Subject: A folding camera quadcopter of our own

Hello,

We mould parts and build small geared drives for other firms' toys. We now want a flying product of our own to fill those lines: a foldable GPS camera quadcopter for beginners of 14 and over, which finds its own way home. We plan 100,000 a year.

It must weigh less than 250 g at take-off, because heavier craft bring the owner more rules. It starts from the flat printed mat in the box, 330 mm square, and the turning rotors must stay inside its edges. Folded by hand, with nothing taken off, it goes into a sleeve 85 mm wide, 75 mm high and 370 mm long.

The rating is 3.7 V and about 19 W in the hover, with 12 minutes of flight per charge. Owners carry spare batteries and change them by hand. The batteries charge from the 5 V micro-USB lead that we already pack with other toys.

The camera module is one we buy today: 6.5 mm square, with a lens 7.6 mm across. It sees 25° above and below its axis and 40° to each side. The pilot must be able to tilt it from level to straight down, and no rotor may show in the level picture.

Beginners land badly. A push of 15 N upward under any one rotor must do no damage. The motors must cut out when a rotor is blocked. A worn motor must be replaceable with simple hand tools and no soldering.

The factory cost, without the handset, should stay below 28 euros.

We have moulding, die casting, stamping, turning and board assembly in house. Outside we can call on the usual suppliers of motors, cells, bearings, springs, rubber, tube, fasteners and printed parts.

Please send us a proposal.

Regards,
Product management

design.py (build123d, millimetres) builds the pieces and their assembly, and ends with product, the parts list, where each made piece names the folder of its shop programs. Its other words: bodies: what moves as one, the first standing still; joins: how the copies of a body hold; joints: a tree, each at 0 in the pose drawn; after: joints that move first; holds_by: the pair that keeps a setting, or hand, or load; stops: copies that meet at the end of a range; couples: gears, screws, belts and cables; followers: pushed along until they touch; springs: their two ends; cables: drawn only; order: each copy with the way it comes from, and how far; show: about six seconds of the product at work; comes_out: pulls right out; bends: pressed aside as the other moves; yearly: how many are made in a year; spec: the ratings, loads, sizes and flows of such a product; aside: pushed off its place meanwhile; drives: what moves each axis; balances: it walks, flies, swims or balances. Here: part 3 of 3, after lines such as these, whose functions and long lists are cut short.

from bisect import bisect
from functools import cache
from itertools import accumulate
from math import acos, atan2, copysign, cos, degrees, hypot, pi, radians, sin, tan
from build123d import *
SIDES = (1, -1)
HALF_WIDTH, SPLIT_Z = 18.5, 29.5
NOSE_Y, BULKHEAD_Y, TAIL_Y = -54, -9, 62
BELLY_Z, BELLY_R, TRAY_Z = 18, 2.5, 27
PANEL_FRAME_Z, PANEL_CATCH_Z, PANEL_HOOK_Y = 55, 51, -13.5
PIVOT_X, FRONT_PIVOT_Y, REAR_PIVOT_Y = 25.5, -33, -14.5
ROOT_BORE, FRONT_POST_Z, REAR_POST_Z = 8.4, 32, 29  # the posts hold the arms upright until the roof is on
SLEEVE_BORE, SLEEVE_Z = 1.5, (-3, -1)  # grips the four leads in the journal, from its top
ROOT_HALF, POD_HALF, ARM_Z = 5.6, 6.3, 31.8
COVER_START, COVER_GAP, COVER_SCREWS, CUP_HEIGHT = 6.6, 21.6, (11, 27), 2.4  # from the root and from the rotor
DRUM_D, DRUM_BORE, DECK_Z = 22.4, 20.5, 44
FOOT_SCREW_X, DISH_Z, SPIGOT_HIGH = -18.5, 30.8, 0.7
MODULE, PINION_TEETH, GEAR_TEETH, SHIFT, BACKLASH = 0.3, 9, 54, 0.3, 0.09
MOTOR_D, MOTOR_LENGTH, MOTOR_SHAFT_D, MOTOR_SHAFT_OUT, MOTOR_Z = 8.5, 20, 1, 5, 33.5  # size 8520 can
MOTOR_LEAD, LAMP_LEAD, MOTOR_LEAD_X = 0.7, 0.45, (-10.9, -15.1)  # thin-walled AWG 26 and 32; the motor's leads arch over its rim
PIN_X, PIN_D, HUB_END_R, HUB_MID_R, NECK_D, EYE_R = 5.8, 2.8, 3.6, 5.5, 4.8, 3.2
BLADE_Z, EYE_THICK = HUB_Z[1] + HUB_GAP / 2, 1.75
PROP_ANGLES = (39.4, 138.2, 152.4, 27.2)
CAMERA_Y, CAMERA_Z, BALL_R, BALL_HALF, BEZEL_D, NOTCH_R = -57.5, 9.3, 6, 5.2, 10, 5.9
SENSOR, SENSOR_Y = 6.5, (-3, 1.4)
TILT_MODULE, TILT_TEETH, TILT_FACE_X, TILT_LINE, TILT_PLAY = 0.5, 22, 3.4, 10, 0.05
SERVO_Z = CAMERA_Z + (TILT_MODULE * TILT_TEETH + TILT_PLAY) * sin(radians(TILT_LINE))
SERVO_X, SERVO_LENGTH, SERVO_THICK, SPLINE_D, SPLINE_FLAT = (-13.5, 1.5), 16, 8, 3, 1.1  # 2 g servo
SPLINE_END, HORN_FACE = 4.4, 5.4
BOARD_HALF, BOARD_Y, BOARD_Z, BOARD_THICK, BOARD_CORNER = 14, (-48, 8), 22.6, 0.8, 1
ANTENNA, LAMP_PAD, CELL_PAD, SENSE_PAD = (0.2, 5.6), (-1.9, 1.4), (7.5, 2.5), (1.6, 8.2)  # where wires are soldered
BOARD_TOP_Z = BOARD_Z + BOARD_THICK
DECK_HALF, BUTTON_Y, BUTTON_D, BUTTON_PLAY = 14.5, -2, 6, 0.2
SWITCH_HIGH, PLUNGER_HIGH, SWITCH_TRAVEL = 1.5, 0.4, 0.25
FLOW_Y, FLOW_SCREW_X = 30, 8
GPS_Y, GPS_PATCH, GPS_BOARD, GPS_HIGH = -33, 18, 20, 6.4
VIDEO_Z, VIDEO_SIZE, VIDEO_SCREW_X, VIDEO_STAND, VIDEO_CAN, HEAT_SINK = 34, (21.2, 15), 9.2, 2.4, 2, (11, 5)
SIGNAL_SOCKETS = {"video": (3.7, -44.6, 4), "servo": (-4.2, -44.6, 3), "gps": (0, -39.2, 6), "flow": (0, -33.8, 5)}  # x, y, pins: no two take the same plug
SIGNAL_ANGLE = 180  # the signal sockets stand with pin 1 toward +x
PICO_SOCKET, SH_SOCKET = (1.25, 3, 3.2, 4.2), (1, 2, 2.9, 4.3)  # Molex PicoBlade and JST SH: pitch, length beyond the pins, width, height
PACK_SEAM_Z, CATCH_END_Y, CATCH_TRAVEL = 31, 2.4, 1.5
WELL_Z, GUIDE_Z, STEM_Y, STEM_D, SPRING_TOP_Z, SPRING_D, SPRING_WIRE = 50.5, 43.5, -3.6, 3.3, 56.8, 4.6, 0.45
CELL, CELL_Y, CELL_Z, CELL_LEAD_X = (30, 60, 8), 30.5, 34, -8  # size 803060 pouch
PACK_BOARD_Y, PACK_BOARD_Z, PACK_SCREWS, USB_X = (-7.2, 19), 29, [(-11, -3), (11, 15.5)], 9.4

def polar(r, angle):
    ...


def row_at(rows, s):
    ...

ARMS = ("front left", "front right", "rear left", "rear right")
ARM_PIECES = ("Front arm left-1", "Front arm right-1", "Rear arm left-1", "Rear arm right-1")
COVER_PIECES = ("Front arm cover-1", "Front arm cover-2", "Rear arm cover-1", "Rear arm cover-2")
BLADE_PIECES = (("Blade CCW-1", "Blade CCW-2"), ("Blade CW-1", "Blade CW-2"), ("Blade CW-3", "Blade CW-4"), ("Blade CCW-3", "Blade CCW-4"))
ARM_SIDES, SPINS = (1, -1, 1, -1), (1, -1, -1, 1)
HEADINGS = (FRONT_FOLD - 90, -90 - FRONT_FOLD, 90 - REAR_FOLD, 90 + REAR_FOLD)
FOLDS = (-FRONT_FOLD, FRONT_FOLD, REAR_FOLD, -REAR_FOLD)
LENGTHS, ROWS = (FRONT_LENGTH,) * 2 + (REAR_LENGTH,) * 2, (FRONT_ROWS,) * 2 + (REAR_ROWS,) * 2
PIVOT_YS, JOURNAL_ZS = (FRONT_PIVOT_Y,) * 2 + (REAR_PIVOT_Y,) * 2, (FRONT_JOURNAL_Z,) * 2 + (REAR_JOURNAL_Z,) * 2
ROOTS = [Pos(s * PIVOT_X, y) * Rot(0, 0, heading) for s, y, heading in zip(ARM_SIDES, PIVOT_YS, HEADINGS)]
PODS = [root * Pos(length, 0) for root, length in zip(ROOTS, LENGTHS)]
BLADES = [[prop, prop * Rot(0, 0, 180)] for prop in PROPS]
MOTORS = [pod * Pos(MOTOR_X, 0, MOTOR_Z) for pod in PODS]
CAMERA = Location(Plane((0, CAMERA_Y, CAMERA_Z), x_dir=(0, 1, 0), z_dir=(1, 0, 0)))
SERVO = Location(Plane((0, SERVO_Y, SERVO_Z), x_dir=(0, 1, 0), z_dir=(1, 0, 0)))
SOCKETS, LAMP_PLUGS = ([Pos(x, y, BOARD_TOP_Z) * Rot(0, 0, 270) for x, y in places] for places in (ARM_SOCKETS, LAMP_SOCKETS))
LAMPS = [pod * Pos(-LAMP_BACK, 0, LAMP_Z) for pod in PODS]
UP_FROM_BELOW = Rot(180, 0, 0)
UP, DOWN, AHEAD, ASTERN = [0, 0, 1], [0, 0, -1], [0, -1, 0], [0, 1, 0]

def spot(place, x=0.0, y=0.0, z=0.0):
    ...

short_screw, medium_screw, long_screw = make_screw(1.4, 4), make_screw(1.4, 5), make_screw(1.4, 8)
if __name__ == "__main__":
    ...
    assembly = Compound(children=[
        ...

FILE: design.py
        Pos(0, STEM_Y, GUIDE_Z - 0.3) * UP_FROM_BELOW * short_screw,  # Catch screw-1
        SERVO * Pos(0, 0, HORN_FACE) * short_screw,  # Horn screw-1
    ])


def made(name, material="ABS", finish="#464648 plastic", **more):
    return {name: {"folder": name.lower().replace(" ", "_"), "material": material, "finish": finish, **more}}


def bought(name, what, material, finish, grams):
    return {name: {"bought": what, "material": material, "finish": finish, "grams": grams}}


def copies(name, first, last):
    return [f"{name}-{k}" for k in range(first, last + 1)]


def pair(name, k):
    return copies(name, 2 * k - 1, 2 * k)


def put(names, way, travel):
    return {"put": names if isinstance(names, list) else [names], "from": way, "travel": travel}


def wire(d, colour, points):
    """A lead through (body, point) pairs; at each point it heads from the one before to the one after."""
    spots = [Vector(*p) for _, p in points]
    ways = [(spots[min(k + 1, len(spots) - 1)] - spots[max(k - 1, 0)]).normalized() for k in range(len(spots))]
    return {"d": d, "finish": f"{colour} plastic", "through": [[body, list(p), list(way)] for (body, p), way in zip(points, ways)]}


def arm_wires(k):
    """The motor's and the lamp's leads: along the channel, up the hollow journal and over to their plugs.
    Each pair is twisted, and drawn side by side"""
    name, pod, root, rows, length, side = f"{ARMS[k]} arm", PODS[k], ROOTS[k], ROWS[k], LENGTHS[k], ARM_SIDES[k]
    (start, down), top, floor = MOTOR_LEAD_X, MOTOR_Z + MOTOR_LENGTH, lambda s: row_at(rows, s)[2]
    colours, leads = ("white", "black") if SPINS[k] > 0 else ("red", "blue"), []
    for pin, (s, motor) in enumerate(((1, True), (-1, True), (1, False), (-1, False))):
        lift, lane = (4.8, 2.6 * s) if motor else (3.9, 2.4 * s)
        if motor:
            arch_over = [polar((start - down) / 2, angle) for angle in range(0, 181, 30)]
            way = [spot(pod, *p) for p in (*(((start + down) / 2 + u, 1.3 * s, top + w) for u, w in arch_over), (down, 1.3 * s, top - 2), (down, 1.3 * s, DECK_Z),
                                           (down - 0.2, 1.6 * s, 41.2), (down - 1.3, 2.4 * s, 39.2), (FOOT_SCREW_X, lane, 38), (-COVER_SCREWS[1], lane, ARM_Z + lift))]
        else:
            x, y = LAMP_PAD
            way = [spot(LAMPS[k], *p) for p in ((x, y * s, BOARD_THICK), (x - 0.8, (y + 0.1) * s, 2), (x - 3, (y + 0.3) * s, 2.4))]
        entry = max(floor(6) + lift + 1, REAR_POST_Z + 1.4 + 0.6 * motor)
        way += [spot(root, at, lane, floor(at) + lift) for at in (r[0] for r in rows[::-1] if 18 < r[0] < length - 45)]
        way += [spot(root, *p) for p in ((COVER_SCREWS[0], lane, entry - 0.8), (6, 0.5 * s, entry), (2.4, 0.4 * s, entry + 0.3 + 0.2 * motor))]
        x, y = side * PIVOT_X, PIVOT_YS[k] + (0.36 * s if motor else 0)
        out, (low, high) = 0 if motor else 0.5 * s, (JOURNAL_ZS[k] + z for z in SLEEVE_Z)
        way += [[x + side * out, y, z] for z in (min(entry + 3, low - 0.6), low, high)]
        bend, kind = 2.4 + out, PICO_SOCKET if motor else SH_SOCKET
        plug = spot((SOCKETS if motor else LAMP_PLUGS)[k], -s * kind[0] / 2, 0, kind[3] + 1.5)
        inside = [[x + side * (u - 2.4), y, high + w] for u, w in (polar(bend, 45), polar(bend, 90))]
        inside += [[side * 17, y, high + bend - 0.2], [side * (13 + out), y + (plug[1] - y) * 0.25, high + bend - 3.5], [plug[0], plug[1], plug[2] + 3.5], plug]
        leads.append(wire(MOTOR_LEAD if motor else LAMP_LEAD, colours[pin] if motor else ("yellow", "green")[pin - 2],
                          [*((name, p) for p in way), *(("fuselage", p) for p in inside)]))
    return leads


def cell_wires():
    """The cell's two leads run side by side, so that they don't disturb the compass; two thin ones come from its thermistor."""
    def lead(d, colour, x, end):
        loop = [[x, y, CELL_Z + z] for y, z in ((CELL_Y - CELL[1] / 2, 6.6), (-3.4, 6.1), (-6.4, 2.8), (-5, -0.8))]
        return wire(d, colour, [("battery", p) for p in (*loop, *end)])
    top, under, (pad_x, pad_y), (x, y) = PACK_BOARD_Z + BOARD_THICK, CELL_Z - 2, CELL_PAD, SENSE_PAD
    return [lead(1.6, "black", CELL_LEAD_X - 0.85, [[CELL_LEAD_X - 0.6, -1.5, under], [-pad_x - 0.3, 1.3, under - 0.6], [-pad_x, pad_y, top]]),
            lead(1.6, "red", CELL_LEAD_X + 0.85, [[CELL_LEAD_X + 1.8, -1.2, under], [-2.5, 0.4, under], [3, 0.8, under], [pad_x - 1.2, 1.7, under - 0.6], [pad_x, pad_y, top]]),
            *(lead(LAMP_LEAD, "white", CELL_LEAD_X + 2.6 + 0.3 * s, [[-5.1 + 0.3 * s, -1, under + 0.7], [-2, 4, under + 0.6], [x - 0.8, y - 0.75 * s - 0.6, under - 0.5],
                                                                    [x, y - 0.75 * s, top]]) for s in SIDES)]


def signal_wires(name, points, colours=("red", "black", "yellow", "green", "white", "blue")):
    """One core from each pin of a module's plug, pin 1 first; they gather into a flat band. Red is the supply and black the ground."""
    (x, y, pins), z, core = SIGNAL_SOCKETS[name], BOARD_TOP_Z + SH_SOCKET[3] + 1.5, 0.5
    leads = []
    for pin, colour in zip(range(pins), colours):
        lane = (pin - (pins - 1) / 2) * cos(radians(SIGNAL_ANGLE))
        way = [[x + lane * SH_SOCKET[0], y, z], *([u + lane * (core + 0.1), v, w] for u, v, w in ([x, y, z + 2.5], *points))]
        leads.append(wire(core, colour, [("fuselage", p) for p in way]))
    return leads

def arm_steps(k):
    n = k + 1
    rings = lambda j: [f"Bearing outer ring-{j}", f"Bearing inner ring-{j}"]
    return [{"group": f"motor {n}", "steps": [{"put": [f"Motor-{n}", f"Motor shaft-{n}"]}, put(f"Pinion-{n}", DOWN, 8)]},
            {"group": f"drive {n}", "steps": [{"put": [f"Carrier-{n}"]}, put(rings(2 * n - 1), DOWN, 8), put(rings(2 * n), UP, 8), put(f"@motor {n}", UP, 32)]},
            {"group": f"spindle {n}", "steps": [{"put": [f"Rotor shaft-{n}"]}, put(f"Main gear-{n}", UP, 40), put(f"Thrust washer-{n}", UP, 40)]},
            {"group": f"cover {n}", "steps": [{"put": [COVER_PIECES[k]]}, put(f"Lamp board-{n}", UP, 8)]},
            # Both plugs go up through the root's bore before the cover closes the channel. Hub and clip go on while the shaft's head can be held.
            {"group": f"arm {n}", "steps": [{"put": [ARM_PIECES[k]]}, put(f"@drive {n}", DOWN, 32), put(f"Pod cap-{n}", UP, 20),
                                            put(pair("Carrier screw", n), DOWN, 20), put(f"@spindle {n}", DOWN, 40),
                                            put(f"Hub-{n}", UP, 12), put(f"Hub clip-{n}", [*polar(1, PROP_ANGLES[k] + 90), 0], 10),
                                            put(f"@cover {n}", DOWN, 20), put(pair("Cover screw", n), DOWN, 12),
                                            put(f"Foot-{n}", DOWN, 14), put(f"Foot screw-{n}", DOWN, 40), put(f"Cable sleeve-{n}", UP, 8)]}]


def propeller_steps(k):
    return [put(list(BLADE_PIECES[k]), UP, 12), put(f"Hub plate-{k + 1}", UP, 8), put(pair("Blade screw", k + 1), UP, 10)]


def arm_bodies(k):
    n, name = k + 1, ARMS[k]
    return {f"{name} arm": [ARM_PIECES[k], COVER_PIECES[k], *(f"{piece}-{n}" for piece in ("Pod cap", "Foot", "Lamp board", "Carrier", "Motor", "Foot screw", "Cable sleeve")),
                            *pair("Bearing outer ring", n), *pair("Carrier screw", n), *pair("Cover screw", n)],
            f"{name} rotor": [*(f"{piece}-{n}" for piece in ("Rotor shaft", "Main gear", "Thrust washer", "Hub", "Hub clip", "Hub plate")),
                              *pair("Bearing inner ring", n), *pair("Blade screw", n)],
            f"{name} motor": [f"Motor shaft-{n}", f"Pinion-{n}"],
            **{f"{name} blade {j + 1}": [blade] for j, blade in enumerate(BLADE_PIECES[k])}}


def in_line(k):
    """The rotor's turn that lays its blades along the arm, as for packing."""
    return round((HEADINGS[k] - PROP_ANGLES[k] + 90) % 180 - 90, 1) * SPINS[k]


def arm_joints(k):
    name, spin = ARMS[k], [0, 0, SPINS[k]]
    return [{"name": f"{name} fold", "type": "hinge", "on": "fuselage", "moves": f"{name} arm", "at": spot(ROOTS[k], z=SPLIT_Z),
             "axis": [0, 0, copysign(1, FOLDS[k])],
             "range": [0, round(abs(FOLDS[k]), 1)], "after": {f"{name} rotor": in_line(k)}, "holds_by": [f"Detent spring-{k % 2 + 1}", ARM_PIECES[k]]},
            {"name": f"{name} rotor", "type": "hinge", "on": f"{name} arm", "moves": f"{name} rotor", "at": spot(PODS[k], z=DECK_Z), "axis": spin},
            {"name": f"{name} motor", "type": "hinge", "on": f"{name} arm", "moves": f"{name} motor", "at": spot(MOTORS[k]), "axis": spin},
            *({"name": f"{name} blade {j + 1}", "type": "hinge", "on": f"{name} rotor", "moves": f"{name} blade {j + 1}",
               "at": spot(place, PIN_X, 0, BLADE_Z), "axis": spin, "range": [-BLADE_SWING, BLADE_SWING], "holds_by": "load"}  # the spin flings it straight
              for j, place in enumerate(BLADES[k]))]


def arm_joins(k):
    n = k + 1
    return [[f"Motor-{n}", f"Carrier-{n}", "press"], [f"Pinion-{n}", f"Motor shaft-{n}", "press"],
            [f"Main gear-{n}", f"Rotor shaft-{n}", "press"], [f"Hub clip-{n}", f"Rotor shaft-{n}", "snap"],
            [f"Foot-{n}", ARM_PIECES[k], "snap"], [f"Lamp board-{n}", COVER_PIECES[k], "glue"], [f"Cable sleeve-{n}", ARM_PIECES[k], "press"],
            *([outer, f"Carrier-{n}", "press"] for outer in pair("Bearing outer ring", n)),
            # The inner rings are a light push fit on the ground shaft, captive between washer and hub
            *([inner, f"Rotor shaft-{n}", "press"] for inner in pair("Bearing inner ring", n))]


BLADE_SWING = 100
MOTOR, BEARING = "coreless brushed motor 8520 with knurled shaft 1 x 5, 3.7 V 2 A, 53000 rpm free", "ball bearing MR52ZZ 2 x 5 x 2.5"
SERVO_UNIT, SWITCH = "micro servo 2 g, 3.7 V, 0.02 N m", "tactile push switch 4 x 3, 1.6 N"
SOCKET_COPIES = [*copies("Arm socket", 1, 4), *copies("Lamp socket", 1, 4), "Signal socket-1", "Flow socket-1", "Servo socket-1", "GPS socket-1"]
PLUG_COPIES = [*copies("Arm plug", 1, 4), *copies("Lamp plug", 1, 4), "Signal plug-1", "Flow plug-1", "Servo plug-1", "GPS plug-1"]
SCREWS = {"1.4x4": ("Blade", "Board", "Flow", "Video", "Catch", "Horn", "Foot", "Cover"), "1.4x5": ("Clamp", "Deck"), "1.4x8": ("Carrier",),
          "1.7x5": ("Nose",), "1.7x8": ("Shell",)}
RIBBON_END = (NOSE_Y - VIDEO_STAND - BOARD_THICK - 0.6, VIDEO_Z - VIDEO_SIZE[1] / 2 + 3)
DARK = "#323234 plastic"

product = {
    "name": "Folding GPS camera quadcopter",
    "yearly": 100000,
    "pieces": {name: piece for group in (
        *(made(name) for name in ("Lower shell", "Upper shell", "Top panel", "Nose rim", "Nose panel", "Tray deck", "Front arm left", "Front arm right",
                                  "Rear arm left", "Rear arm right", "Front arm cover", "Rear arm cover", "Pod cap", "Battery base", "Battery top",
                                  "Battery catch", "Cell tray")),
        made("Foot", finish=DARK), made("Camera left", finish="black plastic"), made("Camera right", finish="black plastic"),
        *(made(name, "PA6", DARK) for name in ("Hub", "Hub plate", "Camera clamp")), *(made(name, "PP", DARK) for name in ("Blade CCW", "Blade CW")),
        made("Power button", "PC", "clear"), made("Carrier", "PC-ABS", DARK),
        made("Pinion", "PA6", "white plastic"), *(made(name, "acetal (POM)", "white plastic") for name in ("Main gear", "Servo gear")),
        made("Detent spring", "acetal (POM)", "black plastic", flexible=True),
        made("Rotor shaft", "stainless steel 304", "stainless steel"), made("Catch spring", "stainless steel 304", "stainless steel"),
        *(made(name, "FR4", "green plastic") for name in ("Flight board", "Battery board", "Lamp board")),
        bought("Motor", MOTOR, "steel", "nickel", 4.7), bought("Motor shaft", MOTOR, "steel", "steel", 0.13),
        bought("Bearing outer ring", BEARING, "steel", "steel", 0.12), bought("Bearing inner ring", BEARING, "steel", "steel", 0.07),
        bought("Thrust washer", "shim washer 2.1 x 3.2 x 0.3", "steel", "steel", 0.01),
        {"Hub clip": {"bought": "DIN6799 1.5", "finish": "blackened steel"}},
        bought("Friction washer", "self-adhesive foam washer 2.6 x 5.4 x 1.4", "foam", "black foam", 0.01),
        bought("Heat sink", "self-adhesive heat sink 11 x 11 x 5", "aluminium", "aluminium", 0.7),
        bought("Catch washer", "washer 1.5 x 4.5 x 0.3", "steel", "steel", 0.03),
        bought("Servo", SERVO_UNIT, "ABS", "black plastic", 1.9), bought("Servo output", SERVO_UNIT, "acetal (POM)", "white plastic", 0.1),
        bought("Camera module", "CMOS camera module 6.5 x 6.5 with lens, 2.8 V 0.2 W", "glass", "#1c2238 plastic", 0.4),
        bought("Video module", "5 GHz Wi-Fi video module, 3.7 V 1 W", "FR4", "blue plastic", 1.3),
        bought("GPS module", "GPS and compass module with 18 x 18 patch antenna, 3.3 V 0.1 W", "ceramic", "#c8b090 plastic", 5),
        bought("Flow module", "optical-flow sensor module, 3.3 V 0.05 W", "FR4", "black plastic", 0.7),
        bought("Cell", "lithium polymer pouch cell 803060 with 10k thermistor, 3.7 V 1500 mAh 15C", "aluminium", "silver", 27),
        bought("Cell pad", "self-adhesive foam pad 10 x 40 x 3", "foam", "black foam", 0.05),
        bought("Power switch", SWITCH, "steel", "steel", 0.05), bought("Switch plunger", SWITCH, "PA6", "black plastic", 0.01),
        bought("Power plug", "two-blade battery connector, male, with four anchor legs, 15 A", "PA6", "black plastic", 0.8),
        bought("Power socket", "two-blade battery connector, female, 15 A", "PA6", "black plastic", 0.5),
        bought("USB socket", "Micro-USB B receptacle", "steel", "nickel", 0.2),
        bought("Cable sleeve", "slit silicone grommet 1.5 x 5.7 x 2", "silicone", "black rubber", 0.05),
        *(bought(f"Arm {part}", f"Molex PicoBlade {part}, 2 pins, 2.5 A with AWG 26", "PA6", "white plastic", 0.05) for part in ("socket", "plug")),
        *(bought(f"{name} {part}", f"JST SH {part}, {pins} pins", "PA6", "white plastic", grams)
          for name, pins, grams in (("Lamp", 2, 0.04), ("Signal", 4, 0.06), ("Flow", 5, 0.07), ("Servo", 3, 0.05), ("GPS", 6, 0.08)) for part in ("socket", "plug")),
        {f"{name} screw": {"bought": f"TAPPING {size}", "finish": "blackened steel"} for size, names in SCREWS.items() for name in names},
    ) for name, piece in group.items()},
    "bodies": {
        "fuselage": ["Lower shell-1"],
        **{name: parts for k in range(4) for name, parts in arm_bodies(k).items()},
        "camera": ["Camera left-1", "Camera right-1", "Camera module-1", "Friction washer-1"],
        "servo output": ["Servo output-1", "Servo gear-1", "Horn screw-1"],
        "battery": ["Battery base-1", "Battery top-1", "Battery board-1", "Power socket-1", "USB socket-1", "Cell tray-1", "Cell-1", "Cell pad-1", "Catch spring-1"],
        "catch": ["Battery catch-1", "Catch washer-1", "Catch screw-1"],
        "button": ["Power button-1"],
        "plunger": ["Switch plunger-1"],
    },
    "joins": [
        *(join for k in range(4) for join in arm_joins(k)),
        ["Top panel-1", "Upper shell-1", "snap"], ["Nose panel-1", "Nose rim-1", "snap"], ["GPS module-1", "Upper shell-1", "glue"],
        ["Camera left-1", "Camera right-1", "glue"], ["Friction washer-1", "Camera right-1", "glue"], ["Heat sink-1", "Video module-1", "glue"],
        *([name, "Flight board-1", "solder"] for name in (*SOCKET_COPIES, "Power plug-1", "Power switch-1")),
        # The plugs are held by their housings' friction latches, and pull out by hand
        *([plug, socket, "press"] for plug, socket in zip(PLUG_COPIES, SOCKET_COPIES)),
        ["Power socket-1", "Battery board-1", "solder"], ["USB socket-1", "Battery board-1", "solder"], ["Battery board-1", "Battery base-1", "glue"],
        ["Cell tray-1", "Battery base-1", "glue"],
        ["Cell-1", "Cell tray-1", "glue"], ["Cell pad-1", "Cell-1", "glue"],  # both by adhesive tape
        ["Battery top-1", "Battery base-1", "weld"],  # ultrasonic, with the horn on the base's flat underside, 4 mm from the seam
    ],
    "joints": [
        *(joint for k in range(4) for joint in arm_joints(k)),
        {"name": "camera tilt", "type": "hinge", "on": "fuselage", "moves": "camera", "at": spot(CAMERA), "axis": [1, 0, 0], "range": [0, 90]},
        {"name": "servo", "type": "hinge", "on": "fuselage", "moves": "servo output", "at": spot(SERVO), "axis": [1, 0, 0]},
        {"name": "battery", "type": "slide", "on": "fuselage", "moves": "battery", "at": [0, CELL_Y, TRAY_Z], "axis": ASTERN, "range": [0, 50],
         "comes_out": True, "after": {"catch": CATCH_TRAVEL}, "holds_by": ["Battery catch-1", "Upper shell-1"]},
        {"name": "catch", "type": "slide", "on": "battery", "moves": "catch", "at": [0, STEM_Y, WELL_Z], "axis": DOWN, "range": [0, CATCH_TRAVEL]},
        {"name": "power button", "type": "slide", "on": "fuselage", "moves": "button", "at": [0, BUTTON_Y, BELLY_Z], "axis": UP,
         "range": [0, BUTTON_PLAY + SWITCH_TRAVEL], "holds_by": "hand"},
        {"name": "switch plunger", "type": "slide", "on": "fuselage", "moves": "plunger", "at": [0, BUTTON_Y, BOARD_Z], "axis": UP,
         "range": [0, SWITCH_TRAVEL]},
    ],
    "followers": [{"joint": "switch plunger", "between": ["Switch plunger-1", "Power button-1"], "toward": -1}],  # sprung by the switch's own dome
    "stops": [
        *({"joint": f"{name} fold", "at": at, "between": [piece, "Lower shell-1"]}
          for name, piece, fold in zip(ARMS, ARM_PIECES, FOLDS) for at in (0, round(abs(fold), 1))),
        {"joint": "battery", "at": 0, "between": ["Battery top-1", "Upper shell-1"]},
        {"joint": "catch", "at": 0, "between": ["Catch washer-1", "Battery top-1"]},
        {"joint": "catch", "at": CATCH_TRAVEL, "between": ["Battery catch-1", "Battery top-1"]},
        {"joint": "power button", "at": 0, "between": ["Power button-1", "Lower shell-1"]},
        {"joint": "power button", "at": BUTTON_PLAY + SWITCH_TRAVEL, "between": ["Power button-1", "Switch plunger-1"]},
        *({"joint": "switch plunger", "at": at, "between": ["Switch plunger-1", "Power switch-1"]} for at in (0, SWITCH_TRAVEL)),
    ],
    "couples": [
        *({"follows": f"{name} motor", "drive": f"{name} rotor", "ratio": -GEAR_TEETH / PINION_TEETH,
           "between": [f"Pinion-{k + 1}", f"Main gear-{k + 1}"]} for k, name in enumerate(ARMS)),
        {"follows": "servo", "drive": "camera tilt", "ratio": -1, "between": ["Servo gear-1", "Camera left-1"]},
    ],
    "bends": [[f"Detent spring-{k % 2 + 1}", piece] for k, piece in enumerate(ARM_PIECES)],
    "springs": [{"copy": "Catch spring-1", "from": ["battery", [0, STEM_Y, WELL_Z]], "to": ["catch", [0, STEM_Y, SPRING_TOP_Z]]}],
    "drives": [
        *({"joint": f"{name} rotor", "by": [f"Motor-{k + 1}", f"Motor shaft-{k + 1}"], "rated": 0.0045, "peak": 0.006, "speed": 43000}
          for k, name in enumerate(ARMS)),
        {"joint": "camera tilt", "by": ["Servo-1", "Servo output-1"], "rated": 0.006, "peak": 0.018, "speed": 300},
    ],
    "balances": True,
    # Rails. VBAT: the cell, 3.7 V, 5.5 A in hover and 10.8 A at most, through the battery board's 15 A fuse, its protection switches and the blade connector.
    # +3V3: regulator on the flight board, 0.15 A, latched on by the power button, which carries only its enable current;
    # it feeds processor, inertial sensor, barometer, receiver, GPS and flow module.
    # VAUX: VBAT behind a switch of the processor's, 0.6 A, for the video module and the servo. VLAMP: VBAT behind a 0.2 A resettable fuse.
    # VBUS: 5 V from the USB socket to the battery board's charger, which reads the cell's thermistor by two leads.
    # Each motor: VBAT and a low-side transistor with flyback diode and shunt, by two leads from its arm plug;
    # the processor reads the shunt through an amplifier on +3V3, holds the motor to 2.5 A, and cuts all four when one is blocked.
    # Each lamp: VLAMP and the lamp transistor, by two leads from its own plug.
    # Servo: three-core lead. GPS and compass: six-core lead. Flow module: five-core lead. Video module: four-core lead.
    # Camera: flat cable to the video module. Receiver: a 31 mm wire aerial.
    # Stop: on command the processor drops the four gates. The power button, held for two seconds, resets it by a transistor of its own:
    # resistors then hold the gates low, and +3V3 goes when the button is let go.
    "cables": [
        *(lead for k in range(4) for lead in arm_wires(k)),
        # The GPS lead is looped, so that the roof lifts far enough to be unplugged; the nose carries no lead.
        *signal_wires("gps", [[0, -37, 36], [0, -30, 37.6], [0, -19, 38], [0, -15, 41.2], [0, -19, 44.4], [0, -28.5, 44.4], [0, -31.8, 45.8],
                              [0, -32.5, PANEL_FRAME_Z - GPS_HIGH]]),
        *signal_wires("video", [[3.7, -44.2, 37], [3.7, -45.6, 40.6], [3.7, -49, 41.6], [3.5, -52.8, 40.8], [3.5, NOSE_Y - VIDEO_STAND, VIDEO_Z + 6.5]]),
        *signal_wires("servo", [[-5, -45.8, 34.4], [-8, -48, 33.6], [-11, -49.4, 29], [-12, -49.6, 22], [-12, -48.4, 18.4], [-12, -46, SERVO_Z + SERVO_THICK / 2]],
                      ("yellow", "red", "black")),
        *signal_wires("flow", [[1.5, -29.5, 34], [5, -22, 31], [6.3, -15, 26.2], [6.3, -9, 25.2], [6.3, 0, 25.2], [6, 10, 25.1], [4, 20, 25],
                               [2.4, FLOW_Y - 6, 24.9], [2, FLOW_Y - 4, BOARD_TOP_Z]]),
        # The camera's ribbon is one flat cable, drawn as four strands of its thickness
        *(wire(0.15, "orange", [("camera", spot(CAMERA, SENSOR_Y[1], 1.2, x)), ("camera", spot(CAMERA, BALL_R - 0.3, 1.3, x)),
                                *(("fuselage", [x, y, z]) for y, z in ((-51.2, 13), (-51.4, 17), (-50.6, 21.5), (-52.4, 24), (-54.8, 22.4), (-57, 20.8),
                                                                       (-58.6, 22.8), (RIBBON_END[0], 25.5), RIBBON_END))])
          for x in (-0.75, -0.25, 0.25, 0.75)),
        *cell_wires(),
        wire(0.6, "black", [("fuselage", p) for p in ([*ANTENNA, BOARD_TOP_Z], [-0.5, 7.5, 24.6], [-3, 13, 24.9], [-4, 25, 24.9], [-4, 36, 24.9])]),
    ],
    "order": [
        *(step for k in range(4) for step in arm_steps(k)),
        {"group": "camera", "steps": [{"put": ["Camera left-1"]}, put("Camera module-1", [-1, 0, 0], 12), put("Camera right-1", [-1, 0, 0], 12),
                                      put("Friction washer-1", [-1, 0, 0], 6)]},
        {"group": "servo", "steps": [{"put": ["Servo-1", "Servo output-1"]}, put("Servo gear-1", [1, 0, 0], 8), put("Horn screw-1", [1, 0, 0], 8)]},
        {"group": "tilt drive", "steps": [{"put": ["@camera"]}, put("@servo", [0, *polar(1, TILT_LINE)], 10)]},
        {"group": "board", "steps": [{"put": ["Flight board-1"]}, put([*SOCKET_COPIES, "Power plug-1"], UP, 10),
                                     put(["Power switch-1", "Switch plunger-1"], DOWN, 6)]},
        {"group": "roof", "steps": [{"put": ["Upper shell-1"]}, put("GPS module-1", DOWN, 32)]},
        {"group": "video", "steps": [{"put": ["Video module-1"]}, put("Heat sink-1", ASTERN, 8)]},
        {"group": "battery board", "steps": [{"put": ["Battery board-1"]}, put(["Power socket-1", "USB socket-1"], UP, 8)]},
        {"group": "battery lid", "steps": [{"put": ["Battery top-1"]}, put("Catch spring-1", UP, 12), put("Battery catch-1", UP, 20),
                                           put("Catch washer-1", DOWN, 22), put("Catch screw-1", DOWN, 25)]},
        {"group": "battery", "steps": [{"put": ["Battery base-1"]}, put("@battery board", UP, 12), put("Cell tray-1", UP, 10), put("Cell-1", UP, 12),
                                       put("Cell pad-1", UP, 6), put("@battery lid", UP, 25)]},
        {"group": "airframe", "steps": [
            {"put": ["Lower shell-1"]},
            put(["Power button-1", "Flow module-1"], UP, 16), put(copies("Flow screw", 1, 2), UP, 14),
            put("@tilt drive", UP, 32), put("Camera clamp-1", UP, 25), put(copies("Clamp screw", 1, 2), UP, 22),
            put(copies("Detent spring", 1, 2), UP, 16),
            put("@board", UP, 16), put(copies("Board screw", 1, 4), UP, 20), put("Tray deck-1", UP, 16), put(copies("Deck screw", 1, 4), UP, 14),
            put("@video", AHEAD, 14), put(copies("Video screw", 1, 2), AHEAD, 12),  # the camera's ribbon is then latched in from the open front
            *(put(f"@arm {n}", UP, 18) for n in (1, 2, 3, 4)),
            put(PLUG_COPIES, UP, 14),  # the GPS plug goes in while the roof is held beside the shell
            put("@roof", UP, 32), put(copies("Shell screw", 1, 2), DOWN, 20), put("Top panel-1", UP, 14),
            put("Nose rim-1", AHEAD, 16), put(copies("Nose screw", 1, 4), AHEAD, 14), put("Nose panel-1", AHEAD, 12),
            *(step for k in range(4) for step in propeller_steps(k))]},
        # At the bench it is the battery that slides onto the airframe, from astern
        {"put": ["@battery"]},
        {**put("@airframe", AHEAD, 80), "aside": {name: [0, 0, -CATCH_TRAVEL] for name in ("Battery catch-1", "Catch washer-1", "Catch screw-1")}},
    ],
    "show": [
        {"move": {f"{name} rotor": in_line(k) for k, name in enumerate(ARMS)}, "seconds": 0.5},
        {"move": {f"{name} fold": round(abs(fold), 1) for name, fold in zip(ARMS, FOLDS)}, "seconds": 1},
        {"move": {f"{name} fold": 0 for name in ARMS}, "seconds": 1},
        {"light": True, "seconds": 0.3},
        {"move": {**{f"{name} rotor": 1080 for name in ARMS}, "camera tilt": 90}, "seconds": 1.8, "steady": True},
        {"move": {**{f"{name} rotor": 2160 for name in ARMS}, "camera tilt": 0}, "seconds": 1.8, "steady": True},
    ],
    "spec": {"grams": 140, "volts": 3.7, "watts": 19, "run_hours": 0.2},
}
